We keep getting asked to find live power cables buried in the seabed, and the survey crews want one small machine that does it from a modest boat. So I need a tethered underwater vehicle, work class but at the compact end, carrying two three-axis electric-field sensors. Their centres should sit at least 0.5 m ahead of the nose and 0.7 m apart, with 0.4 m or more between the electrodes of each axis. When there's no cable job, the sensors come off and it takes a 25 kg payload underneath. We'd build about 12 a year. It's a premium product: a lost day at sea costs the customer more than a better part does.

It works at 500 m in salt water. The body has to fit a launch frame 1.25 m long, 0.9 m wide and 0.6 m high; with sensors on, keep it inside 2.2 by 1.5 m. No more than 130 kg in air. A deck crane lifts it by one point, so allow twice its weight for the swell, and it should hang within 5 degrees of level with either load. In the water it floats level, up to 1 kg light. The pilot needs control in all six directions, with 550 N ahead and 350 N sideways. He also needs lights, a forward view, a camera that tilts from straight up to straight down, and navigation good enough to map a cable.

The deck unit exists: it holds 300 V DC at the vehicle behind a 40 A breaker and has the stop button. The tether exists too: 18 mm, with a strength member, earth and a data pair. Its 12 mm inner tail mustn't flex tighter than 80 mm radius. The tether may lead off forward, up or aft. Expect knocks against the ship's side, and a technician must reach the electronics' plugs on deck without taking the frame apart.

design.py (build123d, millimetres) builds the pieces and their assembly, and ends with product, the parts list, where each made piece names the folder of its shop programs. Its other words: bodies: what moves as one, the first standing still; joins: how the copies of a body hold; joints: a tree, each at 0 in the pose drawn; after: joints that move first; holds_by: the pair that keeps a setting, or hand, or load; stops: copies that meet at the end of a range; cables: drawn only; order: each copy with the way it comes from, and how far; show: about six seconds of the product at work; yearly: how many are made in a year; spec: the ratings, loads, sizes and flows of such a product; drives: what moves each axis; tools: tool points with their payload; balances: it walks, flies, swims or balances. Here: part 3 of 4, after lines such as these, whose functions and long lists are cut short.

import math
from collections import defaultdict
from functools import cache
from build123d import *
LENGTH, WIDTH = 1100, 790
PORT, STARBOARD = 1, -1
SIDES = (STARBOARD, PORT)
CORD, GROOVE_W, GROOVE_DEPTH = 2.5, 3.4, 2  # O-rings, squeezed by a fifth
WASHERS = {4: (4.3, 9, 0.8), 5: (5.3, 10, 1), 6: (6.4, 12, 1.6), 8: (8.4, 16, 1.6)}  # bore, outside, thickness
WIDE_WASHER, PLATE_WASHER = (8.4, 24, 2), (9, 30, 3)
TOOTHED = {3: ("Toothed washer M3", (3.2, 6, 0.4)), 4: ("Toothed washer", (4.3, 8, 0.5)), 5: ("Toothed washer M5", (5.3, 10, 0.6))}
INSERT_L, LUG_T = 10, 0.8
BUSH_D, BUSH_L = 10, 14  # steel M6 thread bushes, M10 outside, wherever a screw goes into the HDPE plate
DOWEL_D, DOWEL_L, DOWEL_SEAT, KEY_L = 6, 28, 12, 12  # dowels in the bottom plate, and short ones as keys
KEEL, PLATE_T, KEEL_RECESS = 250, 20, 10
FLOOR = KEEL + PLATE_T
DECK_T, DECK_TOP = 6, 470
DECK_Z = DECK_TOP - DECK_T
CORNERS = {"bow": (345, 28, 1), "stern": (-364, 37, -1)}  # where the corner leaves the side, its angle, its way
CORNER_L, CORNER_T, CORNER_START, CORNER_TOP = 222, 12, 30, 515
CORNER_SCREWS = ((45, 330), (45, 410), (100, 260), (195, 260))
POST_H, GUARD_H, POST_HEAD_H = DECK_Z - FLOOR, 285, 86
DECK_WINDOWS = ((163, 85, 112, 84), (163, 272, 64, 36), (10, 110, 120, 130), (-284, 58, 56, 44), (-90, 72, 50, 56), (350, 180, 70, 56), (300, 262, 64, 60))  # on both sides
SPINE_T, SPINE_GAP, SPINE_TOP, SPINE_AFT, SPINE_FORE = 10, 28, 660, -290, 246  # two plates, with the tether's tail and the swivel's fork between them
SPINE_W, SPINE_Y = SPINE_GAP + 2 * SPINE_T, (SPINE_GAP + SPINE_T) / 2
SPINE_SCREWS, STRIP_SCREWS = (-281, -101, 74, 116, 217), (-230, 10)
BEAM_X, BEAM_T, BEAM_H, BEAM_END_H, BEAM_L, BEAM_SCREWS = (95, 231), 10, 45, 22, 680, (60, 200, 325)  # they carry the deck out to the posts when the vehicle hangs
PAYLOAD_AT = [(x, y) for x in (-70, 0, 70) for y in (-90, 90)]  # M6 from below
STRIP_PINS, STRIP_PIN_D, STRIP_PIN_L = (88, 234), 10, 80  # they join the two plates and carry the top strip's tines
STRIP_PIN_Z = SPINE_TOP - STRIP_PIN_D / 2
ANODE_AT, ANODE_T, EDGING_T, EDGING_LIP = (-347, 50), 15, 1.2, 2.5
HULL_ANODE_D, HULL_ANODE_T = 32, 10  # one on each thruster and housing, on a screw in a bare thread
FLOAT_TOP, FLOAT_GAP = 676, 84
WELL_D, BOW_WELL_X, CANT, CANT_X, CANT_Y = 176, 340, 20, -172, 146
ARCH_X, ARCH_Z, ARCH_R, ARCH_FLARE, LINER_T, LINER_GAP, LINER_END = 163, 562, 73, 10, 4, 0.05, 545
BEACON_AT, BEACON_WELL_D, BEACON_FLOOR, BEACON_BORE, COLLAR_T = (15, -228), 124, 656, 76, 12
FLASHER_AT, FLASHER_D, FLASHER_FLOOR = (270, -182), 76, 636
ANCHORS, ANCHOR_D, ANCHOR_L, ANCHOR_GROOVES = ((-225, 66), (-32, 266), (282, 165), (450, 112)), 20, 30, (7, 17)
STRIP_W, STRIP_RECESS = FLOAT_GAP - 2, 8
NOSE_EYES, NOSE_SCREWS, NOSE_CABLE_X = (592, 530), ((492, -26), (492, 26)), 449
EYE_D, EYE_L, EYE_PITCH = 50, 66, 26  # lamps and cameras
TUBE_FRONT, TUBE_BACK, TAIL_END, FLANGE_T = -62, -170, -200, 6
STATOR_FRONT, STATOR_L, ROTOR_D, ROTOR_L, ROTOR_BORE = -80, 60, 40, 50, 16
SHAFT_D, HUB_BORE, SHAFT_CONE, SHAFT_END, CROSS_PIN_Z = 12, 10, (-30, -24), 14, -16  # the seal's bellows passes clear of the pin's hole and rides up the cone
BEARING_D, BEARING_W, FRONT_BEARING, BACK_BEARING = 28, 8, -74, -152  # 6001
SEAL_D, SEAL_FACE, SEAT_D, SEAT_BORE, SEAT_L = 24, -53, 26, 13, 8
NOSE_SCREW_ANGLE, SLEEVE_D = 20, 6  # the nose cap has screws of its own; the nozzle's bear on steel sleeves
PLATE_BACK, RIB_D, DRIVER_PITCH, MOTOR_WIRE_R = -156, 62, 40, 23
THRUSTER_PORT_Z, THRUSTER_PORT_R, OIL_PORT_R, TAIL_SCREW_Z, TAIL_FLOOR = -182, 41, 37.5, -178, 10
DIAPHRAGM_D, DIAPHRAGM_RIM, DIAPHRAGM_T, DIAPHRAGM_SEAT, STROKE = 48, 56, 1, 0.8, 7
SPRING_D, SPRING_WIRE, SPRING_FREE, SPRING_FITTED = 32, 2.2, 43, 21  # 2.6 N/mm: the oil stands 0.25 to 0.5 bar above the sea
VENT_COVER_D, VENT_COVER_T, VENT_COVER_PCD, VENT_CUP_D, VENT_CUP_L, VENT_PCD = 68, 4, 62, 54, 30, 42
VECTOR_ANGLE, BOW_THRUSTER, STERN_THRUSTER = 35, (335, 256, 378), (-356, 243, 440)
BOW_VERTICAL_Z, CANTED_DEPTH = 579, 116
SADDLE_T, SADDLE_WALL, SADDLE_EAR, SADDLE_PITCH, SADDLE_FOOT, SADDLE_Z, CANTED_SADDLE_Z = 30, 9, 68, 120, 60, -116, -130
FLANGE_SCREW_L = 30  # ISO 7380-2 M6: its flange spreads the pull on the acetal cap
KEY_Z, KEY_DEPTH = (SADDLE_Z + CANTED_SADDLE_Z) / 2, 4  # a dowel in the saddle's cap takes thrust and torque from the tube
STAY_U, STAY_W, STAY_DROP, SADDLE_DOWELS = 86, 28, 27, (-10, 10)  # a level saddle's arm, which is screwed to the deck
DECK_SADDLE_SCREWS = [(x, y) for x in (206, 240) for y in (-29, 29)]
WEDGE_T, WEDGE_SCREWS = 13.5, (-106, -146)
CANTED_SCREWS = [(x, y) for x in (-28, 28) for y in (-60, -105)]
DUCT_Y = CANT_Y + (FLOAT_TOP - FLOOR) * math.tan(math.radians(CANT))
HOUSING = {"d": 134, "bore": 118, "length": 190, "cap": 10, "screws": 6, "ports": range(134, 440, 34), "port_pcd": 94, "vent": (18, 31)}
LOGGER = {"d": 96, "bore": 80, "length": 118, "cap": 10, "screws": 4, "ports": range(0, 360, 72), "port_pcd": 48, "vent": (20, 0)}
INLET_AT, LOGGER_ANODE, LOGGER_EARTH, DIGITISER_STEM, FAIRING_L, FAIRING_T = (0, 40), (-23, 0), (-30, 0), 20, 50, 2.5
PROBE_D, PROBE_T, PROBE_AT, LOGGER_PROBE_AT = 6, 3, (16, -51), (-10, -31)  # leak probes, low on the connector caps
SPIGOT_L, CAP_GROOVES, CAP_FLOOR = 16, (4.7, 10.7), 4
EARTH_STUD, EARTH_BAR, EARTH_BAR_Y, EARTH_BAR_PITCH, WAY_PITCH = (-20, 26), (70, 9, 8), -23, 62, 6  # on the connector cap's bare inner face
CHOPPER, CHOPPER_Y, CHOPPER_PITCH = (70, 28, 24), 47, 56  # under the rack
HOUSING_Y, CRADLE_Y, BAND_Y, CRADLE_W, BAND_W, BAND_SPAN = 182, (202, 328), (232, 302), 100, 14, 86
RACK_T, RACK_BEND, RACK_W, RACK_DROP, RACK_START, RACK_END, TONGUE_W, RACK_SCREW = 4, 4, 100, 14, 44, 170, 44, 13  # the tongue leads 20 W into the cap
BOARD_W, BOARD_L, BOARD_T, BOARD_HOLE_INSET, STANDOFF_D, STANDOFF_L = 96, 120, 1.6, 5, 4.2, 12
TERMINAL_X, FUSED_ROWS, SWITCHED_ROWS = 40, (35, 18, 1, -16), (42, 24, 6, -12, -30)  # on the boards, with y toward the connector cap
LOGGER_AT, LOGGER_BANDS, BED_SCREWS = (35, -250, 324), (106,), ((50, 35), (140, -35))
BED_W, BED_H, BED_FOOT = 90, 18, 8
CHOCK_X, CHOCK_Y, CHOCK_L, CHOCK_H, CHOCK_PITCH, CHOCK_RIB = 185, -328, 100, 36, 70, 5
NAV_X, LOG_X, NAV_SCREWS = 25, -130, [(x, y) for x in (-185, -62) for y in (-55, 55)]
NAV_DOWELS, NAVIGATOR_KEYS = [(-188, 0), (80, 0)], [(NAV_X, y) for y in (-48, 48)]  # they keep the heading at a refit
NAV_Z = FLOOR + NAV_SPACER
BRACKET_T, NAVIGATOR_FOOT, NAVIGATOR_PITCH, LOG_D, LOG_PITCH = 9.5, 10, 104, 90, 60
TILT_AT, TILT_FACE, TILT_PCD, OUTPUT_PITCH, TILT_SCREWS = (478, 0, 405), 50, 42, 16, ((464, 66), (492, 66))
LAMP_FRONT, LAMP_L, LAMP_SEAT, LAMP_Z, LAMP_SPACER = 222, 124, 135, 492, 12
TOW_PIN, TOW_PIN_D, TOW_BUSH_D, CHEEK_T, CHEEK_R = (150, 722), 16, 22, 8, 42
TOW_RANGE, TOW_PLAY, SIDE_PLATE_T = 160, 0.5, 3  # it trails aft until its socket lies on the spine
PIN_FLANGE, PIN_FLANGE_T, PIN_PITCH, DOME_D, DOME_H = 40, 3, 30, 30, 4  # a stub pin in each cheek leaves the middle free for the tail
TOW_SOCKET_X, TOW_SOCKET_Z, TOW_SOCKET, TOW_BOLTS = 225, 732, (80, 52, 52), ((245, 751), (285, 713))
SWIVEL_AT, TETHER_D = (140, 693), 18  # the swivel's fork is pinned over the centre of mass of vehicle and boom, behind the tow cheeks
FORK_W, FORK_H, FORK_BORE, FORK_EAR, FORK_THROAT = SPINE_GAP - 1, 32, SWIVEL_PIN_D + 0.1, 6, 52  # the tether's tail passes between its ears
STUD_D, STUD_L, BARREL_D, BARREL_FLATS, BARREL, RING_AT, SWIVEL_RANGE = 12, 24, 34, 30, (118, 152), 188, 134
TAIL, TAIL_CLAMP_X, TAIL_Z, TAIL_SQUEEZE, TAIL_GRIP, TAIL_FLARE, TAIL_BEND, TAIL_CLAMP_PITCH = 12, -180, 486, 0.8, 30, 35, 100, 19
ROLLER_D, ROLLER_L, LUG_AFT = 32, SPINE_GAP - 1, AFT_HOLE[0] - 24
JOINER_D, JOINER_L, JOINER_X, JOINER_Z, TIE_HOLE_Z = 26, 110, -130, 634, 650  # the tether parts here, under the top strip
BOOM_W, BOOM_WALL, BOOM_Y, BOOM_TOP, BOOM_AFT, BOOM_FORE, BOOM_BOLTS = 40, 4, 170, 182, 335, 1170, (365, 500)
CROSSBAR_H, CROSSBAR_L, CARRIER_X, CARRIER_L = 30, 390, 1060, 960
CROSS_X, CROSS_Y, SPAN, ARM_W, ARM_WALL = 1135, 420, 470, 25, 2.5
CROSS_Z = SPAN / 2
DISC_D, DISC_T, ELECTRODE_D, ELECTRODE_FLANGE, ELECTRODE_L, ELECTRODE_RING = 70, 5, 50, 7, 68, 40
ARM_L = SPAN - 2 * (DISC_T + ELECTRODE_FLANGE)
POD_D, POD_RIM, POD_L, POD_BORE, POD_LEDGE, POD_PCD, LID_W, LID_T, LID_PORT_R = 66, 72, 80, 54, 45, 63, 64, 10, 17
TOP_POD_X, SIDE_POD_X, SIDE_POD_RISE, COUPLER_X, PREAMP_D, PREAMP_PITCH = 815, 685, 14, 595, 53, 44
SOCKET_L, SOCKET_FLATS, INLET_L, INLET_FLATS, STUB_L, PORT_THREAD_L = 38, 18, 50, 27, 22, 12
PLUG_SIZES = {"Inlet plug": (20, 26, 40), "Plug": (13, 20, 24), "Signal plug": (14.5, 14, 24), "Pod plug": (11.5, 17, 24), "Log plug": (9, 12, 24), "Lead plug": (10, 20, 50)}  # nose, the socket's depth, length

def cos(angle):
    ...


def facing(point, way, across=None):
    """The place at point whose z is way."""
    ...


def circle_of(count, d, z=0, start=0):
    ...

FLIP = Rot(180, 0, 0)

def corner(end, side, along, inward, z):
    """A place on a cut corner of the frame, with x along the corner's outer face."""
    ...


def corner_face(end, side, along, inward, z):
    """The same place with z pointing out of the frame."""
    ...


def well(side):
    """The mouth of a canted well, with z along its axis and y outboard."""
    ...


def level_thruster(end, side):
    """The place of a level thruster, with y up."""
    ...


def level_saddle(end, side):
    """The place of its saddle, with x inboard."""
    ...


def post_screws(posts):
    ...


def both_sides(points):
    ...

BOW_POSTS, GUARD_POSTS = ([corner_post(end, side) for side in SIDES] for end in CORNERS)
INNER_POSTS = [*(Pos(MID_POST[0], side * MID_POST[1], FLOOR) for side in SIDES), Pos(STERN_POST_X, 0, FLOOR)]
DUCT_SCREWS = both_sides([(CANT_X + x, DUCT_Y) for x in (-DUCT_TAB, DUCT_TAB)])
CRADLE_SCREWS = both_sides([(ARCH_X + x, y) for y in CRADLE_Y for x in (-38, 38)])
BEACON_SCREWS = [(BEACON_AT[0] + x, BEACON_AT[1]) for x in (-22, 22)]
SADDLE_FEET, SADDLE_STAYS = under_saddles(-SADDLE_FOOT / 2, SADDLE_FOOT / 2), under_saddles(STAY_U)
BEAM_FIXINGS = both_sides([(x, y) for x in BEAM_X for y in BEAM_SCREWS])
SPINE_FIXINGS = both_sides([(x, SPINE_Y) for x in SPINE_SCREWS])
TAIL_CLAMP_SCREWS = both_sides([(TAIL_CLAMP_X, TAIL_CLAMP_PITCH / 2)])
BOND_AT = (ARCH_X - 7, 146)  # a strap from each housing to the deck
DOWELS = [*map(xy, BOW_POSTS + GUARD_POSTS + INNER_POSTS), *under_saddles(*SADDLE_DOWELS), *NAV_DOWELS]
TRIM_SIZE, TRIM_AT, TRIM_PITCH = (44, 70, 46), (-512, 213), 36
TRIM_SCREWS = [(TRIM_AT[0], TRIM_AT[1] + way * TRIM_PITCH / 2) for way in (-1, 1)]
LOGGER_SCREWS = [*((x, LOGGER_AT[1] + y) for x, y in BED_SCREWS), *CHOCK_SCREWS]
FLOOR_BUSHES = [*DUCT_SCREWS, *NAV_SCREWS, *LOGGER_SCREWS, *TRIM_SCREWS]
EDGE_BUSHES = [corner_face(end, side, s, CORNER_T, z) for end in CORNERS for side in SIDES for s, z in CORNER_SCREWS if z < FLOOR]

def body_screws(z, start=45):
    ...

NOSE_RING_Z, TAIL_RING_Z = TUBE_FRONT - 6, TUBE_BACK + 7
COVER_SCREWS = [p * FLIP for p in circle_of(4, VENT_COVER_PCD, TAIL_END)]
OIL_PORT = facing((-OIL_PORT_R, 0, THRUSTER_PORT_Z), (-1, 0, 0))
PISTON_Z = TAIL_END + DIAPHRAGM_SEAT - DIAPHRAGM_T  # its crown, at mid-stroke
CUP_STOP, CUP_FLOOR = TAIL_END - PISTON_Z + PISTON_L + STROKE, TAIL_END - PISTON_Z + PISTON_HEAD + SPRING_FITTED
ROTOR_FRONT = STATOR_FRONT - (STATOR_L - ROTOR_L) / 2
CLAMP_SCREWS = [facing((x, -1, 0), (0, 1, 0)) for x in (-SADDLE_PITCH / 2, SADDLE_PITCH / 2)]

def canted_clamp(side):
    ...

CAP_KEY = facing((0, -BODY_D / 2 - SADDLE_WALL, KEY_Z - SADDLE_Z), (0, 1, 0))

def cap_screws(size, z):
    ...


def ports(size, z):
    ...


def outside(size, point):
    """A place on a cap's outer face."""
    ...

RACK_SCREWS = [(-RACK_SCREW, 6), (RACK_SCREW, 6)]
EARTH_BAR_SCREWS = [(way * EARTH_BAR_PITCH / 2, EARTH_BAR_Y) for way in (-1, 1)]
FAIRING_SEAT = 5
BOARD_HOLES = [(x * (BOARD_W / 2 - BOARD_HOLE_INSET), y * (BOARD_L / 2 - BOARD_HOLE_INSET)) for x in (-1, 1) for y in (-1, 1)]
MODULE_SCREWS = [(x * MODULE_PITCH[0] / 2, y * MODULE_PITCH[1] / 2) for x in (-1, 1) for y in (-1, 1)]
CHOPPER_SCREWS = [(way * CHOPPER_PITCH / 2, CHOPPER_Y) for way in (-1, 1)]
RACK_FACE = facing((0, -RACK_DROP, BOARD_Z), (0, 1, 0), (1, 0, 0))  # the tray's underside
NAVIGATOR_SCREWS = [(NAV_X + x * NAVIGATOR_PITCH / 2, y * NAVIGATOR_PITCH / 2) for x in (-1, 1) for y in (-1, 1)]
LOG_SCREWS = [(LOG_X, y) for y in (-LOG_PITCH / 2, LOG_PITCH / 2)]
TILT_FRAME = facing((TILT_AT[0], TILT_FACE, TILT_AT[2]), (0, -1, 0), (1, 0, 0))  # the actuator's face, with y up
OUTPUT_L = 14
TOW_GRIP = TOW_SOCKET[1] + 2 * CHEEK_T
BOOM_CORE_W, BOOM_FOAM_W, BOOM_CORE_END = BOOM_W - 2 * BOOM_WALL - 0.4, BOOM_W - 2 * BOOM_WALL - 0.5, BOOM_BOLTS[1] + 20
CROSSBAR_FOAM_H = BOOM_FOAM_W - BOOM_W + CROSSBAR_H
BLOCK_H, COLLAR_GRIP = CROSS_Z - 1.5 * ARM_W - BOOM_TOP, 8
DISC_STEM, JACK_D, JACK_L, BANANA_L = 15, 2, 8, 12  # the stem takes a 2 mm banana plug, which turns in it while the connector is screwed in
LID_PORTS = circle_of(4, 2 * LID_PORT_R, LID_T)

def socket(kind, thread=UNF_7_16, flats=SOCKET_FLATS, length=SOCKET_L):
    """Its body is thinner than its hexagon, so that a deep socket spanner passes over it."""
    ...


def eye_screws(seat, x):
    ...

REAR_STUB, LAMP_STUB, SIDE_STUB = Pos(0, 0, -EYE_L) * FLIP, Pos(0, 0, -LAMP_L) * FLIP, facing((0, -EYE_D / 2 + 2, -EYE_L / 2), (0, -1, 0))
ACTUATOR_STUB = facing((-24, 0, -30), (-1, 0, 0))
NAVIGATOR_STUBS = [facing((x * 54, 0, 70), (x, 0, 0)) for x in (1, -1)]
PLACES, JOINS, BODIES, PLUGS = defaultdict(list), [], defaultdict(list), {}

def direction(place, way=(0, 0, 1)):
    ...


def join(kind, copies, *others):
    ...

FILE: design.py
class Steps(list):
    def put(self, piece, *places, way=(0, 0, 1), travel=40, **how):
        """Adds a copy at each place. It comes from way, in its own coordinates."""
        names = []
        for place in places:
            PLACES[piece].append(place)
            names.append(f"{piece}-{len(PLACES[piece])}")
            step = how or {"from": direction(place, way), "travel": travel}
            if len(names) > 1 and step.items() <= self[-1].items():
                self[-1]["put"].append(names[-1])
            else:
                self.append({"put": [names[-1]], **step})
        return names

    def screws(self, d, length, *places):
        return self.put(f"Screw M{d}x{length}", *places, travel=length + 2)

    def washered(self, d, length, *places):
        """Screws with a washer under the head."""
        return self.put(f"Washer M{d}", *places, travel=12) + self.screws(d, length, *(p * Pos(0, 0, WASHERS[d][2]) for p in places))

    def bonded(self, d, length, first, *others):
        """Screws, of which the first has a toothed washer that bites through the anodising."""
        washer, (_, _, thickness) = TOOTHED[d]
        self.put(washer, first, travel=25)
        self.screws(d, length, first * Pos(0, 0, thickness), *others)

    def lugged(self, lug, d, length, place):
        self.put(lug, place, travel=10)
        self.screws(d, length, place * Pos(0, 0, LUG_T))

    def bolt(self, piece, nut, grip, *places):
        """Bolts with their nuts."""
        length = int(piece.rpartition("x")[2])
        return self.put(piece, *places, travel=length + 2) + self.put(nut, *(p * Pos(0, 0, -grip) * FLIP for p in places), travel=length - grip + 2)

    def pair(self, first, second, place, way, travel, turn=0):
        """The two parts of a bought unit, which go in together."""
        names = self.put(second, place * Rot(0, 0, turn), way=way, travel=travel) + self.put(first, place, way=way, travel=travel)
        self[-2:] = [{**self[-1], "put": names[::-1]}]
        return names[::-1]

    def fit(self, name, steps, way=None, travel=None, path=None):
        """Adds what was built aside."""
        self += [{"group": name, "steps": steps}, {"put": ["@" + name], **({"path": path} if path else {"from": list(way), "travel": travel})}]

    def plug(self, name, socket, piece, mouth=SOCKET_L, **how):
        _, depth, length = PLUG_SIZES[piece]
        PLUGS[name] = socket * Pos(0, 0, mouth + length)
        return self.put(piece, socket * Pos(0, 0, mouth), travel=depth, **how)

    def anode(self, place):
        self.put("Hull anode", place, travel=12)
        self.screws(4, 16, place * Pos(0, 0, HULL_ANODE_T))


def at(points, z, turn=Pos()):
    return [Pos(x, y, z) * turn for x, y in points]


THRUSTERS = {  # name: place with the socket along x, and the propeller's hand
    "starboard bow": (level_thruster("bow", STARBOARD) * Rot(0, 0, 45), "Right"),
    "port bow": (level_thruster("bow", PORT) * Rot(0, 0, 135), "Left"),
    "starboard stern": (level_thruster("stern", STARBOARD) * Rot(0, 0, -45), "Left"),
    "port stern": (level_thruster("stern", PORT) * Rot(0, 0, -135), "Right"),
    "bow vertical": (Pos(BOW_WELL_X, 0, BOW_VERTICAL_Z) * Rot(0, 0, -45), "Right"),
    "starboard vertical": (well(STARBOARD) * Pos(0, 0, -CANTED_DEPTH) * Rot(0, 0, 135), "Right"),
    "port vertical": (well(PORT) * Pos(0, 0, -CANTED_DEPTH) * Rot(0, 0, 45), "Left"),
}
THRUSTER_SOCKET = facing((THRUSTER_PORT_R, 0, THRUSTER_PORT_Z), (1, 0, 0))
MOTORS, BOOMS, BACK = {}, {}, (0, 0, -1)


def fit_thruster(steps, name, saddle, clamp, way, travel):
    """Builds a thruster, lays it in its saddle and draws the keyed cap down on it."""
    place, hand = THRUSTERS[name]
    unit, nose, spindle, plate, tail, keyed = (Steps() for _ in range(6))
    tube = unit.put("Motor tube", facing(place.position, direction(place), direction(clamp, (0, 1, 0))) * Rot(0, 0, -45))  # with its key hole toward the cap
    stator = unit.put("Stator", place, travel=85)
    join("glue", stator, *tube)

    plate.put("Bearing plate", place)
    plate.put("Motor driver", place, way=BACK, travel=10)
    earthed, plain = (place * Pos(0, y, PLATE_BACK - 8) * FLIP for y in (DRIVER_PITCH / 2, -DRIVER_PITCH / 2))
    plate.put("Earth lug M3", earthed, travel=10)
    plate.screws(3, 16, earthed * Pos(0, 0, LUG_T), plain)
    unit.fit(f"{name} bearing plate", plate, direction(place, BACK), 35)

    cover = place * Pos(0, 0, TAIL_END) * FLIP
    tail.put("Tail cap", place)
    tail.put("Motor O-ring", place * Pos(0, 0, TAIL_RING_Z), travel=12)
    tail.put("Socket", place * THRUSTER_SOCKET, travel=16)
    tail.put("Oil valve", place * OIL_PORT, travel=18)
    tail.put("Diaphragm", place * Pos(0, 0, TAIL_END + DIAPHRAGM_SEAT), way=BACK, travel=20)
    tail.put("Compensator piston", place * Pos(0, 0, PISTON_Z) * FLIP, travel=15)
    tail.put("Compensator spring", cover * Pos(0, 0, CUP_FLOOR - SPRING_FITTED), travel=15)
    tail.put("Vent cover", cover, travel=30)
    tail.bonded(3, 10, *(place * p * Pos(0, 0, VENT_COVER_T) for p in COVER_SCREWS))
    tail.anode(cover * Pos(0, 0, VENT_CUP_L))
    unit.fit(f"{name} tail", tail, direction(place, BACK), 25)
    unit.bonded(4, 16, *(place * p * FLIP for p in body_screws(TAIL_SCREW_Z)))

    shaft = spindle.put("Shaft", place)
    rotor = spindle.put("Rotor", place * Pos(0, 0, ROTOR_FRONT - ROTOR_L), way=BACK, travel=75)
    front, back = (spindle.pair("Bearing inner ring", "Bearing outer ring", place * Pos(0, 0, z), (0, 0, end), far) for z, end, far in ((FRONT_BEARING, 1, 95), (BACK_BEARING, -1, 12)))
    inner = front[:1] + back[:1]
    seal = spindle.put("Seal head", place, travel=85)
    join("press", inner + seal, *shaft)
    join("glue", rotor, *shaft)
    unit.fit(f"{name} spindle", spindle, direction(place), 95)

    cap = nose.put("Nose cap", place)
    nose.put("Motor O-ring", place * Pos(0, 0, NOSE_RING_Z), way=BACK, travel=12)
    join("press", nose.put("Seal seat", place * Pos(0, 0, SEAL_FACE), way=BACK, travel=32), *cap)
    unit.fit(f"{name} nose", nose, direction(place), 92)
    join("glue", front[1:], *cap)
    unit.bonded(4, 16, *(place * p for p in body_screws(TUBE_FRONT + FLANGE_T, NOSE_SCREW_ANGLE)))

    unit.put("Nozzle", place, travel=80)
    seats = [place * p for p in body_screws(TUBE_FRONT + 2 * FLANGE_T)]
    unit.put("Nozzle sleeve", *seats, travel=12)
    unit.screws(4, 20, *(p * Pos(0, 0, WASHERS[4][2]) for p in seats))
    pin = unit.put("Cross pin", place * facing((-12, 0, CROSS_PIN_Z), (1, 0, 0)), path=[direction(place, (22, 0, 0)), direction(place, (0, 0, 70))])
    join("press", pin, *shaft)
    blades = unit.put(f"{hand} propeller", place, travel=65)
    retainer = unit.washered(5, 16, place * Pos(0, 0, SHAFT_END + 4))
    BODIES[f"{name} propeller"] += shaft + rotor + inner + seal + pin + blades + retainer
    MOTORS[name] = stator + rotor

    steps.fit(f"{name} thruster", unit, way, travel)
    upright = "vertical" in name
    over = clamp * (FLIP if upright else Rot(0, 0, 180))
    strap_half = keyed.put("Saddle cap", over)
    join("press", keyed.put("Key", over * CAP_KEY * Pos(0, 0, SADDLE_WALL + KEY_DEPTH - KEY_L), way=BACK, travel=15), *strap_half)
    steps.fit(f"{name} saddle cap", keyed, path=[direction(clamp, (0, 72, 0)), direction(clamp, (0, 0, -200) if upright else (0, 200, 0))])
    steps.put("Flange screw", *(clamp * p * Pos(0, 0, 13) for p in CLAMP_SCREWS), travel=FLANGE_SCREW_L + 2)
    join("clamp", saddle + strap_half, *tube)


def cap_steps(piece, place, size):
    steps = Steps()
    steps.put(piece, place)
    for z in CAP_GROOVES:
        steps.put("Housing O-ring" if size is HOUSING else "Logger O-ring", place * Pos(0, 0, z), travel=20)
    return steps


def sockets(place, size):
    return [place * p * FLIP for p in ports(size, -size["cap"])]


def close_housing(name, place, size, tube, blind_cap, lid):
    """The tube, with its blind cap and the connector cap that carries the electronics."""
    steps, far = Steps(), place * Pos(0, 0, size["length"]) * FLIP
    body = steps.put(tube, place)
    blind = cap_steps(blind_cap, far, size)
    blind.put("Vent plug", far * outside(size, size["vent"]), travel=16)  # the closed housing is tried under vacuum here, and vented before it is opened
    steps.fit(f"{name} blind cap", blind, direction(place), 25)
    steps.fit(f"{name} connector cap", lid, direction(place, BACK), size["length"])
    far_screws, near_screws = (sorted((end * p * FLIP for p in cap_screws(size, -size["cap"])), key=lambda p: p.position.Z) for end in (far, place))
    steps.bonded(4, 20, *far_screws)
    if size is HOUSING:
        steps.lugged("Bonding lug", 4, 20, facing(near_screws[0].position, direction(place, BACK), BACK))
        steps.screws(4, 20, *near_screws[1:])
    else:
        steps.bonded(4, 20, *near_screws)
    return steps, body


HOUSINGS = {name: facing((ARCH_X, side * HOUSING_Y, ARCH_Z), (0, side, 0), (-side, 0, 0)) for name, side in (("power", STARBOARD), ("control", PORT))}
PORTS = {  # the large port at the top of the cap, then the nine small ones
    "power": ["tether", "port stern", "link", "starboard stern", "port vertical", "logger", "starboard vertical", "bow vertical", "starboard bow", "port bow"],
    "control": ["depth", "nose lamp", "nose camera", "port lamp", "starboard lamp", "tilt camera", "tilt", "navigator", "link", "beacon"],
}
PORT_PLACES = [outside(HOUSING, INLET_AT), *sockets(Pos(), HOUSING)]
FITTINGS = defaultdict(lambda: ("Red socket", "Signal plug", SOCKET_L), {"tether": ("Inlet socket", "Inlet plug", INLET_L), "depth": ("Depth sensor",), **{name: ("Socket", "Plug", SOCKET_L) for name in THRUSTERS}})


def fit_housing(steps, name, board, unit):
    place = HOUSINGS[name]
    tray, side = place * RACK_FACE, 1 if place.position.Y > 0 else -1
    lid, rack = cap_steps("Connector cap", place, HOUSING), Steps()
    for user, port in zip(PORTS[name], PORT_PLACES):
        lid.put(FITTINGS[user][0], place * port, travel=16)
    lid.anode(place * outside(HOUSING, (0, 0)))
    join("glue", lid.put("Leak probe", place * Pos(*PROBE_AT, SPIGOT_L), travel=10), *lid[0]["put"])
    sheet = rack.put("Rack", place)
    join("press", rack.put("Standoff", *(tray * p for p in at(BOARD_HOLES, 0)), way=BACK, travel=12), *sheet)
    rack.put(unit, tray, way=BACK, travel=10)
    rack.screws(3, 8, *(tray * p for p in at(MODULE_SCREWS, RACK_T)))
    lid.lugged("Earth lug M6", 6, 12, place * Pos(*EARTH_STUD, SPIGOT_L) * Rot(0, 0, 180))
    if name == "power":
        rack.put("Brake chopper", tray * Pos(0, CHOPPER_Y, 0), way=BACK, travel=10)
        rack.screws(3, 8, *(tray * p for p in at(CHOPPER_SCREWS, RACK_T)))
        lid.put("Earth bar", place * Pos(0, EARTH_BAR_Y, SPIGOT_L), travel=10)
        lid.screws(4, 16, *(place * p for p in at(EARTH_BAR_SCREWS, SPIGOT_L + EARTH_BAR[2])))
    lid.fit(f"{name} rack", rack, direction(place), 20)
    lid.screws(4, 12, *(place * p for p in at(RACK_SCREWS, SPIGOT_L + RACK_T)))
    lid.put(board, tray * Pos(0, 0, STANDOFF_L), travel=70)
    lid.screws(3, 8, *(tray * p for p in at(BOARD_HOLES, STANDOFF_L + BOARD_T)))
    housing, tube = close_housing(name, place, HOUSING, "Housing tube", "Blind cap", lid)
    for y in CRADLE_Y:
        steps.put("Cradle", place * Pos(0, 0, y - HOUSING_Y), way=(0, 1, 0))
    steps.screws(6, 20, *at([p for p in CRADLE_SCREWS if p[1] * side > 0], DECK_Z, FLIP))
    steps.lugged("Bonding lug", 4, 12, Pos(BOND_AT[0], side * BOND_AT[1], DECK_TOP))
    steps.fit(f"{name} housing", housing, (0, 0, 1), 300)
    join("clamp", steps.put("Housing band", *(place * Pos(0, 0, y - HOUSING_Y) for y in BAND_Y), in_place="threaded"), *tube, "Deck-1")
    for user, port in sorted(zip(PORTS[name], PORT_PLACES), key=lambda pair: pair[1].position.Y):  # the lowest first
        if user != "depth":
            steps.plug((name, user), place * port, *FITTINGS[user][1:], path=[direction(place * port, (0, 0, 36)), [0, 0, 150]])


def fit_eye(steps, name, piece, place, way, travel):
    unit = Steps()
    case = unit.put(piece, place)
    window = unit.put("Window", place, travel=10)
    join("glue", window, *case)  # it comes sealed into the bought case
    steps.fit(name, unit, direction(place, way), travel)
    return case + window


LOGGER_PLACE = facing(LOGGER_AT, (1, 0, 0), (0, 1, 0))
LOGGER_PORTS = ["port top pod", "logger", "starboard top pod", "starboard side pod", "port side pod"]


def lower_frame():
    steps, instruments = Steps(), Steps()
    plate = steps.put("Bottom plate", Pos(0, 0, KEEL))
    steps.put("Thread bush", *at(FLOOR_BUSHES, FLOOR), *at(PAYLOAD_AT, KEEL, FLIP), *EDGE_BUSHES, travel=BUSH_L + 2)
    join("press", steps.put("Dowel", *at(DOWELS, FLOOR - DOWEL_SEAT), travel=15), *plate)
    steps.put("Guard post", *GUARD_POSTS)
    steps.washered(8, 35, *at(post_screws(GUARD_POSTS), KEEL + KEEL_RECESS, FLIP))
    steps.put("Duct", Pos(CANT_X, -DUCT_Y, FLOOR), Pos(CANT_X, DUCT_Y, FLOOR) * Rot(0, 0, 180))
    steps.washered(6, 20, *at(DUCT_SCREWS, FLOOR + 6))
    steps.put("Trim weight", Pos(*TRIM_AT, FLOOR))
    steps.washered(6, 60, *at(TRIM_SCREWS, FLOOR + TRIM_SIZE[2]))
    saddles = {}
    for end in CORNERS:
        for side, name in zip(SIDES, ("starboard", "port")):
            saddles[f"{name} {end}"] = steps.put(f"{end.title()} saddle", level_saddle(end, side), way=(0, 1, 0)), level_thruster(end, side) * Pos(0, 0, SADDLE_Z)
    steps.put("Wide washer", *at(SADDLE_FEET, KEEL + KEEL_RECESS, FLIP), travel=12)
    steps.screws(8, 30, *at(SADDLE_FEET, KEEL + KEEL_RECESS - WIDE_WASHER[2], FLIP))
    for side in SIDES:
        bolts = [(x, side * BOOM_Y) for x in BOOM_BOLTS]
        steps.put("Boom spacer", *at(bolts, BOOM_TOP), way=BACK)
        BOOMS[side] = steps.put("Boom tube", Pos(0, side * BOOM_Y, BOOM_TOP - BOOM_W / 2), way=BACK)
        join("glue", steps.put("Boom core", Pos(0, side * BOOM_Y, BOOM_TOP - BOOM_W / 2), way=(-1, 0, 0), travel=200), *BOOMS[side])
        steps.put("Boom float", Pos(0, side * BOOM_Y, BOOM_TOP - BOOM_W + BOOM_WALL + BOOM_FOAM_W / 2), way=(1, 0, 0), travel=660)
        steps.put("Plate washer", *at(bolts, BOOM_TOP - BOOM_W, FLIP), *at(bolts, FLOOR), travel=12)
        head, nut = BOOM_TOP - BOOM_W - PLATE_WASHER[2], FLOOR + PLATE_WASHER[2]
        steps.bolt("Screw M8x150", "Nut M8", nut - head, *at(bolts, head, FLIP))
    for name, (saddle, clamp) in saddles.items():
        fit_thruster(steps, name, saddle, clamp, (0, 0, 1), 320)

    shelf = instruments.put("Navigation plate", Pos(0, 0, NAV_Z))
    join("press", instruments.put("Key", *at(NAVIGATOR_KEYS, NAV_Z), travel=15), *shelf)
    instruments.put("Velocity log", Pos(LOG_X, 0, NAV_Z), way=BACK)
    instruments.screws(6, 16, *at(LOG_SCREWS, NAV_Z + DECK_T))
    instruments.put("Navigator", Pos(NAV_X, 0, NAV_Z + DECK_T))
    instruments.screws(6, 16, *at(NAVIGATOR_SCREWS, NAV_Z + DECK_T + NAVIGATOR_FOOT))
    steps.put("Spacer", *at(NAV_SCREWS, FLOOR))
    instruments.plug("log", Pos(NAV_X, 0, NAV_Z + DECK_T) * NAVIGATOR_STUBS[1], "Log plug", STUB_L)
    steps.fit("navigation", instruments, (0, 0, 1), 320)
    steps.screws(6, 30, *at(NAV_SCREWS, NAV_Z + DECK_T))

    bed = steps.put("Logger bed", Pos(0, LOGGER_AT[1], FLOOR))
    steps.put("Chock", Pos(CHOCK_X, CHOCK_Y, FLOOR))
    steps.washered(6, 25, *at(LOGGER_SCREWS, FLOOR + BED_FOOT))
    lid = cap_steps("Logger connector cap", LOGGER_PLACE, LOGGER)
    fittings = [("Red socket", "Signal plug") if user == "logger" else ("Pod socket", "Pod plug") for user in LOGGER_PORTS]
    for (piece, _), port in zip(fittings, sockets(LOGGER_PLACE, LOGGER)):
        lid.put(piece, port, travel=16)
    join("glue", lid.put("Leak probe", LOGGER_PLACE * Pos(*LOGGER_PROBE_AT, SPIGOT_L), travel=10), *lid[0]["put"])
    lid.lugged("Earth lug M4", 4, 12, LOGGER_PLACE * Pos(*LOGGER_EARTH, SPIGOT_L))
    lid.put("Digitiser", LOGGER_PLACE * Pos(0, 0, SPIGOT_L), travel=12)
    housing, tube = close_housing("logger", LOGGER_PLACE, LOGGER, "Logger tube", "Logger blind cap", lid)
    far = LOGGER_PLACE * Pos(0, 0, LOGGER["length"]) * FLIP
    housing.anode(far * outside(LOGGER, LOGGER_ANODE))
    housing.put("Logger fairing", far * outside(LOGGER, (0, 0)))
    housing.washered(4, 12, far * outside(LOGGER, (0, 0)) * Pos(0, 0, FAIRING_SEAT))
    steps.fit("logger", housing, (0, 0, 1), 300)
    join("clamp", steps.put("Logger band", *(LOGGER_PLACE * Pos(0, 0, x - LOGGER_AT[0]) for x in LOGGER_BANDS), in_place="threaded"), *tube, *bed)
    for user, (_, piece), port in zip(LOGGER_PORTS, fittings, sockets(LOGGER_PLACE, LOGGER)):
        steps.plug(("logger", user), port, piece, path=[direction(port, (0, 0, 44)), [0, 0, 200]])
    return steps


NOSE_PLACES = [facing((LENGTH / 2, 0, z), (1, 0, 0), (0, -1, 0)) for z in NOSE_EYES]
TILT_CAMERA = facing((TILT_AT[0] + EYE_L / 2, 0, TILT_AT[2]), (1, 0, 0), (0, 0, -1))
TOW_AXIS = facing((TOW_PIN[0], 0, TOW_PIN[1]), (0, -1, 0), (1, 0, 0))


def upper_frame():
    steps, spine, nose = Steps(), Steps(), Steps()
    steps.put("Deck", Pos(0, 0, DECK_Z))
    steps.put("Edging", *at(both_sides([DECK_WINDOWS[0][:2]]), DECK_Z), in_place="wound")  # a strip that is pressed on round the cables' windows
    steps.put("Deck beam", *(facing((x - BEAM_T / 2, 0, DECK_TOP), (1, 0, 0), (0, 1, 0)) for x in BEAM_X), way=(0, 1, 0))
    for beam in BEAM_X:  # the feet of beams and spine and their seats on the deck are masked, so that the deck's anodes guard them
        steps.bonded(5, 16, *at([p for p in BEAM_FIXINGS if p[0] == beam], DECK_Z, FLIP))
    plates = spine.put("Spine", Pos(0, -SPINE_Y, 0))
    pins = spine.put("Strip pin", *(facing((x, -STRIP_PIN_L / 2, STRIP_PIN_Z), (0, 1, 0)) for x in STRIP_PINS), travel=30)
    spine.put("Tail roller", facing((STRIP_PINS[0], -ROLLER_L / 2, STRIP_PIN_Z), (0, 1, 0)), travel=60)
    plates += spine.put("Spine", Pos(0, SPINE_Y, 0), way=(0, 1, 0), travel=30)
    join("press", pins, *plates)
    for plate, turn in zip(plates, (Pos(), FLIP)):
        join("press", spine.put("Tow bush", TOW_AXIS * turn * Pos(0, 0, SPINE_W / 2), travel=15), plate)
    steps.fit("spine", spine, (0, 0, 1), 50)
    for side in SIDES:
        steps.bonded(5, 20, *at([p for p in SPINE_FIXINGS if p[1] * side > 0], DECK_Z, FLIP))
    steps.put("Post", *BOW_POSTS, *INNER_POSTS, way=BACK)
    steps.screws(8, 30, *at(post_screws(INNER_POSTS), DECK_TOP))
    steps.put("Post head", *(p * Pos(0, 0, DECK_TOP - FLOOR) for p in BOW_POSTS))
    steps.washered(8, 110, *at(post_screws(BOW_POSTS), DECK_TOP + POST_HEAD_H))
    fit_housing(steps, "power", "Power board", "Converter")
    fit_housing(steps, "control", "Control board", "Computer")

    shell = nose.put("Nose strip", Pos())
    join("press", nose.put("Threaded insert", *at(NOSE_SCREWS, DECK_TOP, FLIP), travel=12), *shell)
    for name, place in zip(("Nose lamp", "Nose camera"), NOSE_PLACES):
        fit_eye(nose, name.lower(), name, place, (0, 0, 1), 85)
        nose.screws(5, 12, *(place * p for p in eye_screws(EYE_L / 2, EYE_D / 2 + 4)))
    steps.fit("nose", nose, (0, 0, 1), 60)
    steps.screws(6, 16, *at(NOSE_SCREWS, DECK_Z, FLIP))

    steps.put("Beacon", Pos(*BEACON_AT, DECK_TOP))
    steps.screws(5, 16, *at(BEACON_SCREWS, DECK_Z, FLIP))
    steps.put("Anode", *at(both_sides([ANODE_AT]), DECK_Z, FLIP))
    steps.screws(5, 20, *at(both_sides([ANODE_AT]), DECK_Z - ANODE_T, FLIP))

    clamp = Pos(BOW_WELL_X, 0, DECK_Z - SADDLE_T / 2) * Rot(0, 0, -90)
    saddle = steps.put("Deck saddle", clamp, way=BACK)
    steps.washered(6, 40, *at(DECK_SADDLE_SCREWS, DECK_Z - SADDLE_T, FLIP))
    fit_thruster(steps, "bow vertical", saddle, clamp, (0, 0, 1), 330)
    for side, name in zip(SIDES, ("starboard", "port")):
        foot, clamp = Pos(CANT_X, 0, DECK_Z) * Rot(0, 0, 90 + 90 * side), canted_clamp(side)
        block = Steps()
        wedge = block.put("Saddle wedge", foot)
        join("press", block.put("Threaded insert", *(clamp * Pos(0, v, SADDLE_T / 2) * FLIP for v in WEDGE_SCREWS), travel=12), *wedge)
        steps.fit(f"{name} wedge", block, BACK, 60)
        steps.washered(5, 20, *(foot * p for p in at(CANTED_SCREWS, -WEDGE_T, FLIP)))
        saddle = steps.put("Canted saddle", clamp, way=BACK, travel=60)
        steps.washered(6, 40, *(clamp * Pos(0, v, -SADDLE_T / 2) * FLIP for v in WEDGE_SCREWS))
        fit_thruster(steps, f"{name} vertical", saddle, clamp, direction(clamp), 380)

    steps.put("Tilt bracket", TILT_FRAME, way=(0, -1, 0))
    steps.washered(5, 16, *at(TILT_SCREWS, DECK_Z - BRACKET_T, FLIP))
    output = steps.pair("Tilt actuator", "Tilt output", TILT_FRAME, BACK, 25)[1:]
    steps.screws(4, 16, *(TILT_FRAME * p for p in circle_of(4, TILT_PCD, 8, 45)))
    arm = steps.put("Camera arm", TILT_FRAME, travel=20) + steps.screws(4, 12, *(TILT_FRAME * p for p in circle_of(2, OUTPUT_PITCH, OUTPUT_L + 6)))
    camera = fit_eye(steps, "tilt camera", "Tilt camera", TILT_CAMERA, (0, 0, 1), 90)
    BODIES["camera"] += output + arm + camera + steps.screws(5, 12, *(TILT_CAMERA * p for p in eye_screws(EYE_L / 2, EYE_D / 2 + 6)))
    BODIES["camera"] += steps.plug("tilt camera", OUTLETS["tilt camera"], "Signal plug", STUB_L)
    for name in ("tilt", "beacon"):
        steps.plug(name, OUTLETS[name], "Signal plug", STUB_L)
    steps.plug("bow vertical", THRUSTERS["bow vertical"][0] * THRUSTER_SOCKET, "Plug")
    return steps


JOINER = facing((JOINER_X, (SPINE_GAP - JOINER_D) / 2, JOINER_Z), (1, 0, 0), (0, 1, 0))
TAIL_CLAMP, SWIVEL = Pos(TAIL_CLAMP_X, 0, TAIL_Z), facing((SWIVEL_AT[0], 0, SWIVEL_AT[1]), (-1, 0, 0), (0, 0, 1))

def fit_tow_arm(steps):
    """The swivel's fork goes in first, as the arm's cheeks keep its pins in."""
    fork = steps.put("Swivel fork", SWIVEL, way=(1, 0, 0), travel=50)
    steps.put("Swivel pin", *(facing((SWIVEL_AT[0], side * FORK_W / 2, SWIVEL_AT[1]), (0, side, 0)) for side in SIDES), travel=20)
    arm, gap = Steps(), TOW_SOCKET[1] / 2
    block = arm.put("Tow socket", Pos(TOW_SOCKET_X, 0, TOW_SOCKET_Z))
    boot = arm.put("Bend restrictor", facing((TOW_SOCKET_X + TOW_SOCKET[0], 0, TOW_SOCKET_Z), (1, 0, 0)))
    join("glue", boot, *block)
    cheeks = [arm.put(piece, facing((0, y, 0), (0, -1, 0), (1, 0, 0)), way=(0, 0, way), travel=10)[0]
              for piece, inner, thickness in (("Tow cheek", gap, CHEEK_T), ("Tow side plate", gap + CHEEK_T, SIDE_PLATE_T)) for y, way in ((-inner, 1), (inner + thickness, -1))]
    screws = arm.put("Button screw M6x25", *(facing((x, side * (TOW_GRIP / 2 + SIDE_PLATE_T), z), (0, side, 0)) for side in SIDES for x, z in TOW_BOLTS), travel=27)
    steps.fit("tow arm", arm, (0, 0, 1), 100)
    seats = [TOW_AXIS * turn * Pos(0, 0, TOW_GRIP / 2) for turn in (Pos(), FLIP)]
    pins = steps.put("Tow pin", *seats, travel=25)
    screws += steps.put("Button screw M4x10", *(seat * Pos(x * PIN_PITCH / 2, y * PIN_PITCH / 2, PIN_FLANGE_T) for seat in seats for x in (-1, 1) for y in (-1, 1)), travel=12)
    BODIES["tow arm"] += block + boot + cheeks + pins + screws
    steps.put("Tail clamp", TAIL_CLAMP, travel=200)
    steps.put("Tail clamp", TAIL_CLAMP * FLIP, way=BACK, travel=200)
    steps.washered(4, 40, *at(TAIL_CLAMP_SCREWS, 2 * TAIL_Z - DECK_TOP))
    coupler = steps.put("Tether coupler", JOINER, way=(0, 1, 0), travel=70)
    join("tie", steps.put("Tether tie", JOINER, in_place="tied"), *coupler, "Spine-2")
    steps.put("Top strip", Pos(), path=[[-220, 0, 0], [0, 0, 60]])
    steps.washered(5, 20, *at(both_sides([(x, SPINE_Y) for x in STRIP_SCREWS]), FLOAT_TOP - STRIP_RECESS))
    barrel, eyelet = steps.pair("Swivel", "Swivel ring", SWIVEL, (0, 0, 1), STUD_L + 2, 25)
    BODIES["swivel"], BODIES["ring"] = [*fork, barrel], [eyelet]


def fit_floats(steps):
    """They go on last: with its four screws out, each lifts straight off and bares its housing's plugs."""
    for side, name, liner in zip(SIDES, ("Starboard float", "Port float"), ("Arch liner", "Port arch liner")):
        half, anchors = Steps(), [(x, side * y) for x, y in ANCHORS]
        foam = half.put(name, Pos())
        join("glue", half.put("Float anchor", *at(anchors, DECK_TOP), way=BACK), *foam)
        join("glue", half.put(liner, Pos(), way=BACK, travel=180), *foam)
        if side == STARBOARD:
            join("glue", half.put("Flasher", Pos(*FLASHER_AT, FLASHER_FLOOR), travel=50), *foam)  # bedded in silicone, which a knife frees
            join("glue", half.put("Beacon collar", Pos(*BEACON_AT, BEACON_FLOOR)), *foam)
        steps.fit(name.lower(), half, (0, 0, 1), 320)
        aft, outer, *fore = at(anchors, DECK_Z, FLIP)
        steps.screws(8, 20, aft, *fore)
        steps.put("Screw M8x20", outer, path=[[0, 0, -22], [0, side * 50, -220]])  # aslant through the bottom plate's window, which to starboard takes it past the logger's plugs


def lamp_place(side):
    face = corner_face("bow", side, LAMP_FRONT, CORNER_T + LAMP_SPACER + EYE_D / 2, LAMP_Z)
    return facing(face.position, direction(corner("bow", side, 0, 0, 0), (1, 0, 0)), direction(face))


def fit_corners(steps):
    for end in CORNERS:
        for side in SIDES:
            guard = Steps()
            guard.put("Corner plate", corner(end, side, 0, CORNER_T / 2, 0))
            if end == "bow":
                lamp = lamp_place(side)
                guard.put("Lamp spacer", lamp * Pos(0, 0, LAMP_SEAT - LAMP_FRONT), way=(-1, 0, 0))
                fit_eye(guard, f"bow lamp {side + 2}", "Bow lamp", lamp, (-1, 0, 0), 20)
                guard.washered(5, 30, *(lamp * p for p in eye_screws(LAMP_FRONT - LAMP_SEAT, EYE_D / 2 + LAMP_SPACER + CORNER_T)))
                steps.fit(f"bow corner {side + 2}", guard, direction(lamp, (1, 0, 0)), 120)
            else:
                steps.append({**guard[0], "from": direction(corner_face(end, side, 0, 0, 0))})
            steps.washered(6, 30, *(corner_face(end, side, s, 0, z) for s, z in CORNER_SCREWS))


CROSSES = {"starboard": Pos(CROSS_X, -CROSS_Y, CROSS_Z), "port": Pos(CROSS_X, CROSS_Y, CROSS_Z) * Rot(0, 0, 180)}
BESIDE = (ARM_W + ELECTRODE_D) / 2
ARMS = {  # piece, its place in the cross, its electrodes' line and the way from there to the tube
    "x": ("Cross rail", Pos(0, -ARM_W, 0), Vector(0, BESIDE - ARM_W, 0), Vector(1, 0, 0), (0, -1, 0)),
    "z": ("Cross arm", Rot(0, -90, 0), Vector(-BESIDE, 0, 0), Vector(0, 0, 1), (1, 0, 0)),
    "y": ("Cross arm", Pos(-ARM_W, 0, -ARM_W) * Rot(0, 0, 90), Vector(-ARM_W, 0, BESIDE - ARM_W), Vector(0, 1, 0), (0, 0, -1)),
}
ELECTRODES, PODS = {}, {}


def cross_steps(name):
    place, steps, tubes = CROSSES[name], Steps(), {}
    for axis, way in (("x", (0, 0, 1)), ("z", (0, 1, 0)), ("y", (0, 0, -1))):
        tubes[axis] = steps.put(ARMS[axis][0], place * ARMS[axis][1], way=way)
        steps.put("Arm float", place * ARMS[axis][1], way=(1, 0, 0), travel=ARM_L)
    for head, way in (((0, -1.5 * ARM_W, 0), (0, -1, 0)), ((-ARM_W, -ARM_W, ARM_W / 2), (0, 0, 1)), ((ARM_W / 2, 0, -ARM_W), (1, 0, 0))):
        steps.bolt("Nylon bolt M8x60", "Nylon nut", 2 * ARM_W, place * facing(head, way))
    for axis, (_, _, line, along, toward) in ARMS.items():
        for end in (1, -1):
            face = ELECTRODES[name, axis, end] = place * facing(line + along * end * SPAN / 2, along * end, toward)
            head, port = Steps(), face * Pos(0, 0, -ELECTRODE_L) * FLIP
            body = head.put("Electrode body", face)
            head.put("Electrode O-ring", face * Pos(0, 0, -DISC_T - GROOVE_DEPTH / 2), travel=8)
            disc = head.put("Electrode disc", face, travel=20)
            join("press", head.put("Banana plug", face * Pos(0, 0, -DISC_T - DISC_STEM), way=BACK, travel=62), *disc)  # its spring leaves grip
            head.put("Green socket", port, travel=16)
            head.plug((name, axis, end), port, "Lead plug")
            steps.fit(f"{name} {axis} electrode {end + 2}", head, direction(face), 170)
            join("tie", steps.put("Electrode tie", *(face * Pos(0, 0, z) for z in (-32, -52)), in_place="tied"), *body, *tubes[axis])
    return steps


def fit_pod(steps, name, place, band, boom, fittings):
    pod, lid, top = Steps(), Steps(), place * Pos(0, 0, POD_L)
    PODS[name] = place
    body = pod.put("Pod body", place)
    pod.put("Pod socket", place * FLIP, travel=16)
    pod.plug((name, "out"), place * FLIP, "Pod plug")
    pod.put("Preamplifier board", place * Pos(0, 0, POD_LEDGE))
    pod.screws(3, 8, *(place * p for p in circle_of(2, PREAMP_PITCH, POD_LEDGE + BOARD_T)))
    lid.put("Pod lid", top)
    lid.put("Pod O-ring", top * Pos(0, 0, -5), way=BACK, travel=10)
    for piece, port in zip(fittings, LID_PORTS):
        lid.put(piece, top * port, travel=16)
    pod.fit(f"{name} lid", lid, direction(place), 16)
    pod.screws(3, 16, *(top * p for p in circle_of(4, POD_PCD, LID_T, 45)))
    for k, port in enumerate(LID_PORTS):
        if fittings[k] == "Green socket":
            pod.plug((name, k), top * port, "Lead plug")
    steps.fit(name, pod, direction(place, (-1, 0, 0)), 80)
    join("tie", steps.put(band, *(place * Pos(0, 0, z) for z in (22, 52)), in_place="tied"), *body, *boom)


def coupler_place(side):
    return facing((COUPLER_X, side * BOOM_Y, BOOM_TOP + 11), (1, 0, 0), (0, 0, -1))


def fit_boom(steps):
    middle = BOOM_TOP - BOOM_W / 2
    steps.put("Crossbar", Pos(CROSS_X, 0, BOOM_TOP + CROSSBAR_H / 2) * Rot(0, 0, 90))
    steps.put("Crossbar float", Pos(CROSS_X, 0, BOOM_TOP + BOOM_WALL + CROSSBAR_FOAM_H / 2) * Rot(0, 0, 90), way=(1, 0, 0), travel=CROSSBAR_L)
    steps.bolt("Nylon bolt M8x80", "Nylon nut", CROSSBAR_H + BOOM_W, *at(both_sides([(CROSS_X, BOOM_Y)]), BOOM_TOP + CROSSBAR_H))
    seats = both_sides([(CARRIER_X, BOOM_Y)])
    steps.put("Carrier block", *at(seats, BOOM_TOP))
    carrier = Pos(CARRIER_X, 0, CROSS_Z - ARM_W) * Rot(0, 0, 90)
    steps.put("Carrier", carrier)
    steps.put("Carrier float", carrier, way=(1, 0, 0), travel=CARRIER_L)
    steps.bolt("Nylon bolt M8x90", "Nylon nut", ARM_W + BLOCK_H + BOOM_W, *at(seats, CROSS_Z - ARM_W / 2))
    for side, name in zip(SIDES, CROSSES):
        y = side * BOOM_Y
        steps.put("Cross collar", Pos(CARRIER_X, side * (CROSS_Y + ARM_W), CROSS_Z - ARM_W / 2))
        steps.fit(f"{name} cross", cross_steps(name), path=[[0, 0, COLLAR_GRIP + 22], [0, side * 520, 0]])
        steps.bolt("Nylon bolt M8x60", "Nylon nut", 2 * ARM_W, Pos(CARRIER_X, side * (CROSS_Y + ARM_W), CROSS_Z + ARM_W / 2))
        fit_pod(steps, f"{name} top pod", facing((TOP_POD_X, y, BOOM_TOP + POD_RIM / 2), (1, 0, 0), (0, 0, -1)), "Pod tie", BOOMS[side], ["Green socket"] * 4)
        fit_pod(steps, f"{name} side pod", facing((SIDE_POD_X, y - (BOOM_W + POD_RIM) / 2, middle + SIDE_POD_RISE), (1, 0, 0), (0, 1, 0)), "Side pod tie", BOOMS[side],
                ["Port stopper", "Reference electrode", "Green socket", "Green socket"])
        coupler = steps.put("Coupler", coupler_place(side), way=(-1, 0, 0))
        join("tie", steps.put("Coupler tie", coupler_place(side) * Pos(0, 0, 64), in_place="tied"), *coupler, *BOOMS[side])


OUTLETS = {
    "beacon": Pos(*BEACON_AT, DECK_TOP) * FLIP,
    "port lamp": lamp_place(PORT) * LAMP_STUB,
    "starboard lamp": lamp_place(STARBOARD) * LAMP_STUB,
    "tilt camera": TILT_CAMERA * SIDE_STUB,
    "tilt": TILT_FRAME * ACTUATOR_STUB,
    "navigator": Pos(NAV_X, 0, NAV_Z + DECK_T) * NAVIGATOR_STUBS[0],
}
ORDER = lower_frame()
ORDER.fit("upper frame", upper_frame(), (0, 0, 1), 320)
ORDER.washered(8, 35, *at(post_screws(BOW_POSTS + INNER_POSTS), KEEL + KEEL_RECESS, FLIP))
for stays, screw, level in ((SADDLE_STAYS[:2], 120, BOW_THRUSTER[2]), (SADDLE_STAYS[2:], 60, STERN_THRUSTER[2])):
    ORDER.washered(6, screw, *at(stays, level - STAY_DROP, FLIP))
for thruster, (thruster_place, _) in THRUSTERS.items():
    if thruster not in PLUGS:
        ORDER.plug(thruster, thruster_place * THRUSTER_SOCKET, "Plug")
fit_tow_arm(ORDER)
fit_corners(ORDER)
for instrument in ("port lamp", "starboard lamp", "navigator"):
    ORDER.plug(instrument, OUTLETS[instrument], "Signal plug", STUB_L)
fit_boom(ORDER)
fit_floats(ORDER)


# ---- Cables
# The ties that hold them to posts and plates every 150 mm, and the knots of the rope stays, are left out

BLUE, RUBBER, WIRE, PLUS, MINUS, EARTH = "#1c4fb8 plastic", "black rubber", "grey plastic", "red plastic", "black plastic", "green and yellow plastic"
THRUSTER_CABLE, SIGNAL_CABLE, POD_CABLE, LEAD, PIGTAIL, CORE, FEED, ROPE = 8, 6, 7, 4, 3, 2, 4, 6  # a pigtail has several cores in one sheath; a feed is 6 mm2


def bend_radii(points):
    """The legs between corner points, each corner's turn, and the widest bend that it has room for."""
    legs = [b - a for a, b in zip(points, points[1:])]
    turns = [a.get_angle(b) for a, b in zip(legs, legs[1:])]
    shares = [0, *(math.tan(math.radians(turn) / 2) for turn in turns), 0]
    return legs, turns, [min(300, *(0.98 * legs[i].length / (shares[i] + shares[i + 1] + 1e-6) for i in (k, k + 1))) for k in range(len(turns))]


def cable(d, finish, *corners, moving=(0, "frame")):
    """A cable through rounded corners. moving: how many of its first points go with which body."""
    points = [Vector(c.position if isinstance(c, Location) else c) for c in corners]
    legs, turns, radii = bend_radii(points)
    way = [(points[0], legs[0])]
    for point, a, b, turn, radius in zip(points[1:], legs, legs[1:], turns, radii):
        a, b, reach = a.normalized(), b.normalized(), radius * math.tan(math.radians(turn) / 2)
        middle = [(point + (b - a).normalized() * radius * (1 / cos(turn / 2) - 1), a + b)] if turn > 45 else []
        way += [(point - a * reach, a), *middle, (point + b * reach, b)]
    way.append((points[-1], legs[-1]))
    way = [(p, t) for k, (p, t) in enumerate(way) if k in (0, len(way) - 1) or min((p - way[k - 1][0]).length, (p - points[-1]).length) > d]
    return {"d": d, "finish": finish, "through": [[moving[1] if k < moving[0] else "frame", [round(v, 2) for v in p], [round(v, 3) for v in t.normalized()]] for k, (p, t) in enumerate(way)]}


def out_of(plug, reach):
    return [plug, plug * Pos(0, 0, reach)]


def up_to(housing, user):
    """The last corners of a cable that rises through the deck to its plug; the higher plugs' cables lie further in."""
    plug = PLUGS[housing, user]
    return out_of(plug, 44 + 15 * max(-1, min(1, round((plug.position.Z - ARCH_Z) / 30))))[::-1]


def vehicle_cable(name, d, finish, start, *end, **how):
    reach, *corners = ROUTES[name]
    return cable(d, finish, *out_of(start, reach), *corners, *end, **how)


INSTRUMENTS = {**{name: PLUGS[name] for name in OUTLETS}, **{name: place * REAR_STUB * Pos(0, 0, 10) for name, place in zip(("nose lamp", "nose camera"), NOSE_PLACES)}}
# How far each cable runs straight from its first end, and its corners from there on
ROUTES = {
    "starboard bow": [21, (574, -229, 456), (596, -177, 404), (562, -117, 400), (506, -80, 414), (439, -68, 425), (199, -62, 416)],
    "port bow": [24, (556, 194, 489), (532, 127, 466), (401, 82, 427), (242, 47, 405), (201, -2, 402), (180, -51, 425)],
    "starboard stern": [50, (-400, -66, 282), (-300, -66, 282), (-200, -100, 282), (119, -90, 282)],
    "port stern": [30, (-390, 58, 303), (-302, 68, 286), (-199, 85, 282), (96, 70, 302), (117, -51, 432)],
    "bow vertical": [29, (427, -99, 343), (266, -78, 340), (213, -67, 403)],
    "starboard vertical": [14, (-39, -315, 434), (108, -143, 435), (169, -83, 470)],
    "port vertical": [32, (-24, 312, 448), (90, 110, 425), (137, -75, 430)],
    "logger": [34, (-68, -170, 350), (280, -112, 292), (472, -100, 295), (548, -120, 282), (570, -80, 245), (570, -12, 290), (545, -45, 425), (431, -68, 441), (349, -87, 432), (250, -92, 407), (184, -65, 438)],
    "beacon": [20, (107, -5, 396), (122, 49, 431)],
    "nose lamp": [41, (449, -6, 441), (405, 70, 434), (299, 58, 425), (196, 49, 425)],
    "nose camera": [20, (451, 0, 454), (414, 68, 436), (275, 89, 425), (199, 67, 456)],
    "port lamp": [26, (315, 310, 482), (400, 255, 480), (445, 200, 470), (440, 150, 440), (370, 165, 445), (207, 90, 428)],
    "starboard lamp": [26, (315, -310, 482), (400, -255, 480), (480, -190, 470), (535, -70, 447), (419, -76, 457), (301, -105, 428), (190, -39, 420), (189, 72, 420)],
    "tilt camera": [24, (440, -100, 430), (400, -80, 425), (250, -60, 372), (170, -10, 385), (163, 75, 410)],
    "tilt": [40, (300, 100, 405), (137, 85, 400)],
    "navigator": [26, (135, 70, 380)],
    "starboard top pod": [38, (-76, -168, 327), (280, -122, 284), (470, -125, 285), (546, -186, 294)],
    "starboard side pod": [38, (-78, -178, 293), (280, -130, 276), (460, -132, 277), (500, -213, 278), (555, -226, 280)],
    "port top pod": [30, (-62, -148, 308), (200, -90, 295), (235, 112, 284), (470, 126, 289), (546, 150, 288)],
    "port side pod": [30, (-64, -160, 279), (190, -90, 278), (225, 100, 276), (470, 98, 288), (556, 114, 281)],
    "starboard x 1": [32, (1185, -378, 277), (1275, -380, 268), (1265, -470, 272), (1140, -470, 268), (1070, -440, 264), (1020, -329, 243)],
    "starboard x -1": [32, (1080, -365, 250), (1025, -332, 243)],
    "starboard z 1": [30, (1110, -455, 272), (1190, -455, 275), (1195, -380, 275), (1090, -365, 275), (1030, -300, 255)],
    "starboard z -1": [30, (1020, -380, 185), (958, -302, 188)],
    "starboard y 1": [32, (1060, -385, 262), (1000, -330, 250), (947, -257, 217)],
    "starboard y -1": [32, (1090, -430, 275), (1010, -380, 245), (940, -280, 200)],
    "port x 1": [32, (1080, 370, 250), (1025, 320, 240)],
    "port x -1": [32, (1186, 436, 275), (1270, 440, 272), (1250, 370, 272), (1090, 360, 265), (1029, 300, 250)],
    "port z 1": [15, (1220, 461, 274), (1269, 435, 275), (1240, 372, 279), (1097, 355, 278), (1039, 288, 258), (1013, 203, 224)],
    "port z -1": [32, (1100, 377, 180), (1028, 297, 190), (1028, 190, 192)],
    "port y 1": [32, (1100, 385, 262), (1020, 318, 253), (1017, 122, 241)],
    "port y -1": [21, (1142, 453, 262), (1085, 411, 268), (1014, 309, 230), (1002, 124, 209)],
    "tether": [(440, -140, 715), (505, -265, 680), (528, -380, 565), (450, -495, 425), (345, -560, 270), (365, -600, 9), (590, -728, 9), (830, -850, 9)],
    "link": [(121, -70, 366), (147, 60, 387)],
    "tail": [(-345, 0, TAIL_Z), (-345, 1, TAIL_Z + 200), (-202, 1, JOINER_Z)],  # past the spine's end, so that it bends no tighter than R80
    "inlet": [(-36, 1, JOINER_Z), (12, -33, ARCH_Z + INLET_AT[1])],
}
POWER_TERMINALS = {"tether": (0, 50), "link": (-22, -51), "logger": (22, -51), "leak": (32.5, -51), "chopper": (24, 50), "converter": (-TERMINAL_X, FUSED_ROWS[3]), "bow vertical": (TERMINAL_X, FUSED_ROWS[3]),
                   **{name: (side * TERMINAL_X, y) for side, names in ((1, ("starboard bow", "port bow", "starboard vertical")), (-1, ("starboard stern", "port stern", "port vertical"))) for name, y in zip(names, FUSED_ROWS)}}
CONTROL_TERMINALS = {"computer": (0, -52), "leak": (-20, 50), **{name: (side * TERMINAL_X, y) for side, names in ((1, ("link", "beacon", "depth", "navigator", "tilt")), (-1, ("nose lamp", "port lamp", "starboard lamp", "nose camera", "tilt camera")))
                                              for name, y in zip(names, SWITCHED_ROWS)}}
BUS_TERMINALS = {name: (9 * k - 27, -39) for k, name in enumerate(sorted(THRUSTERS, key=POWER_TERMINALS.get))}
PAIR_TERMINALS, SEA_TERMINAL = ((10, 8), (-10, -8)), (-10, 8)
DATA_TERMINALS = {"power": {"tether": (41, -41), "link": (-41, -41), **BUS_TERMINALS}, "control": {"link": (29, 42)}}


def pins(size):
    """Where a socket's wires start, inside the cap's seat."""
    return PORT_THREAD_L - size["cap"]
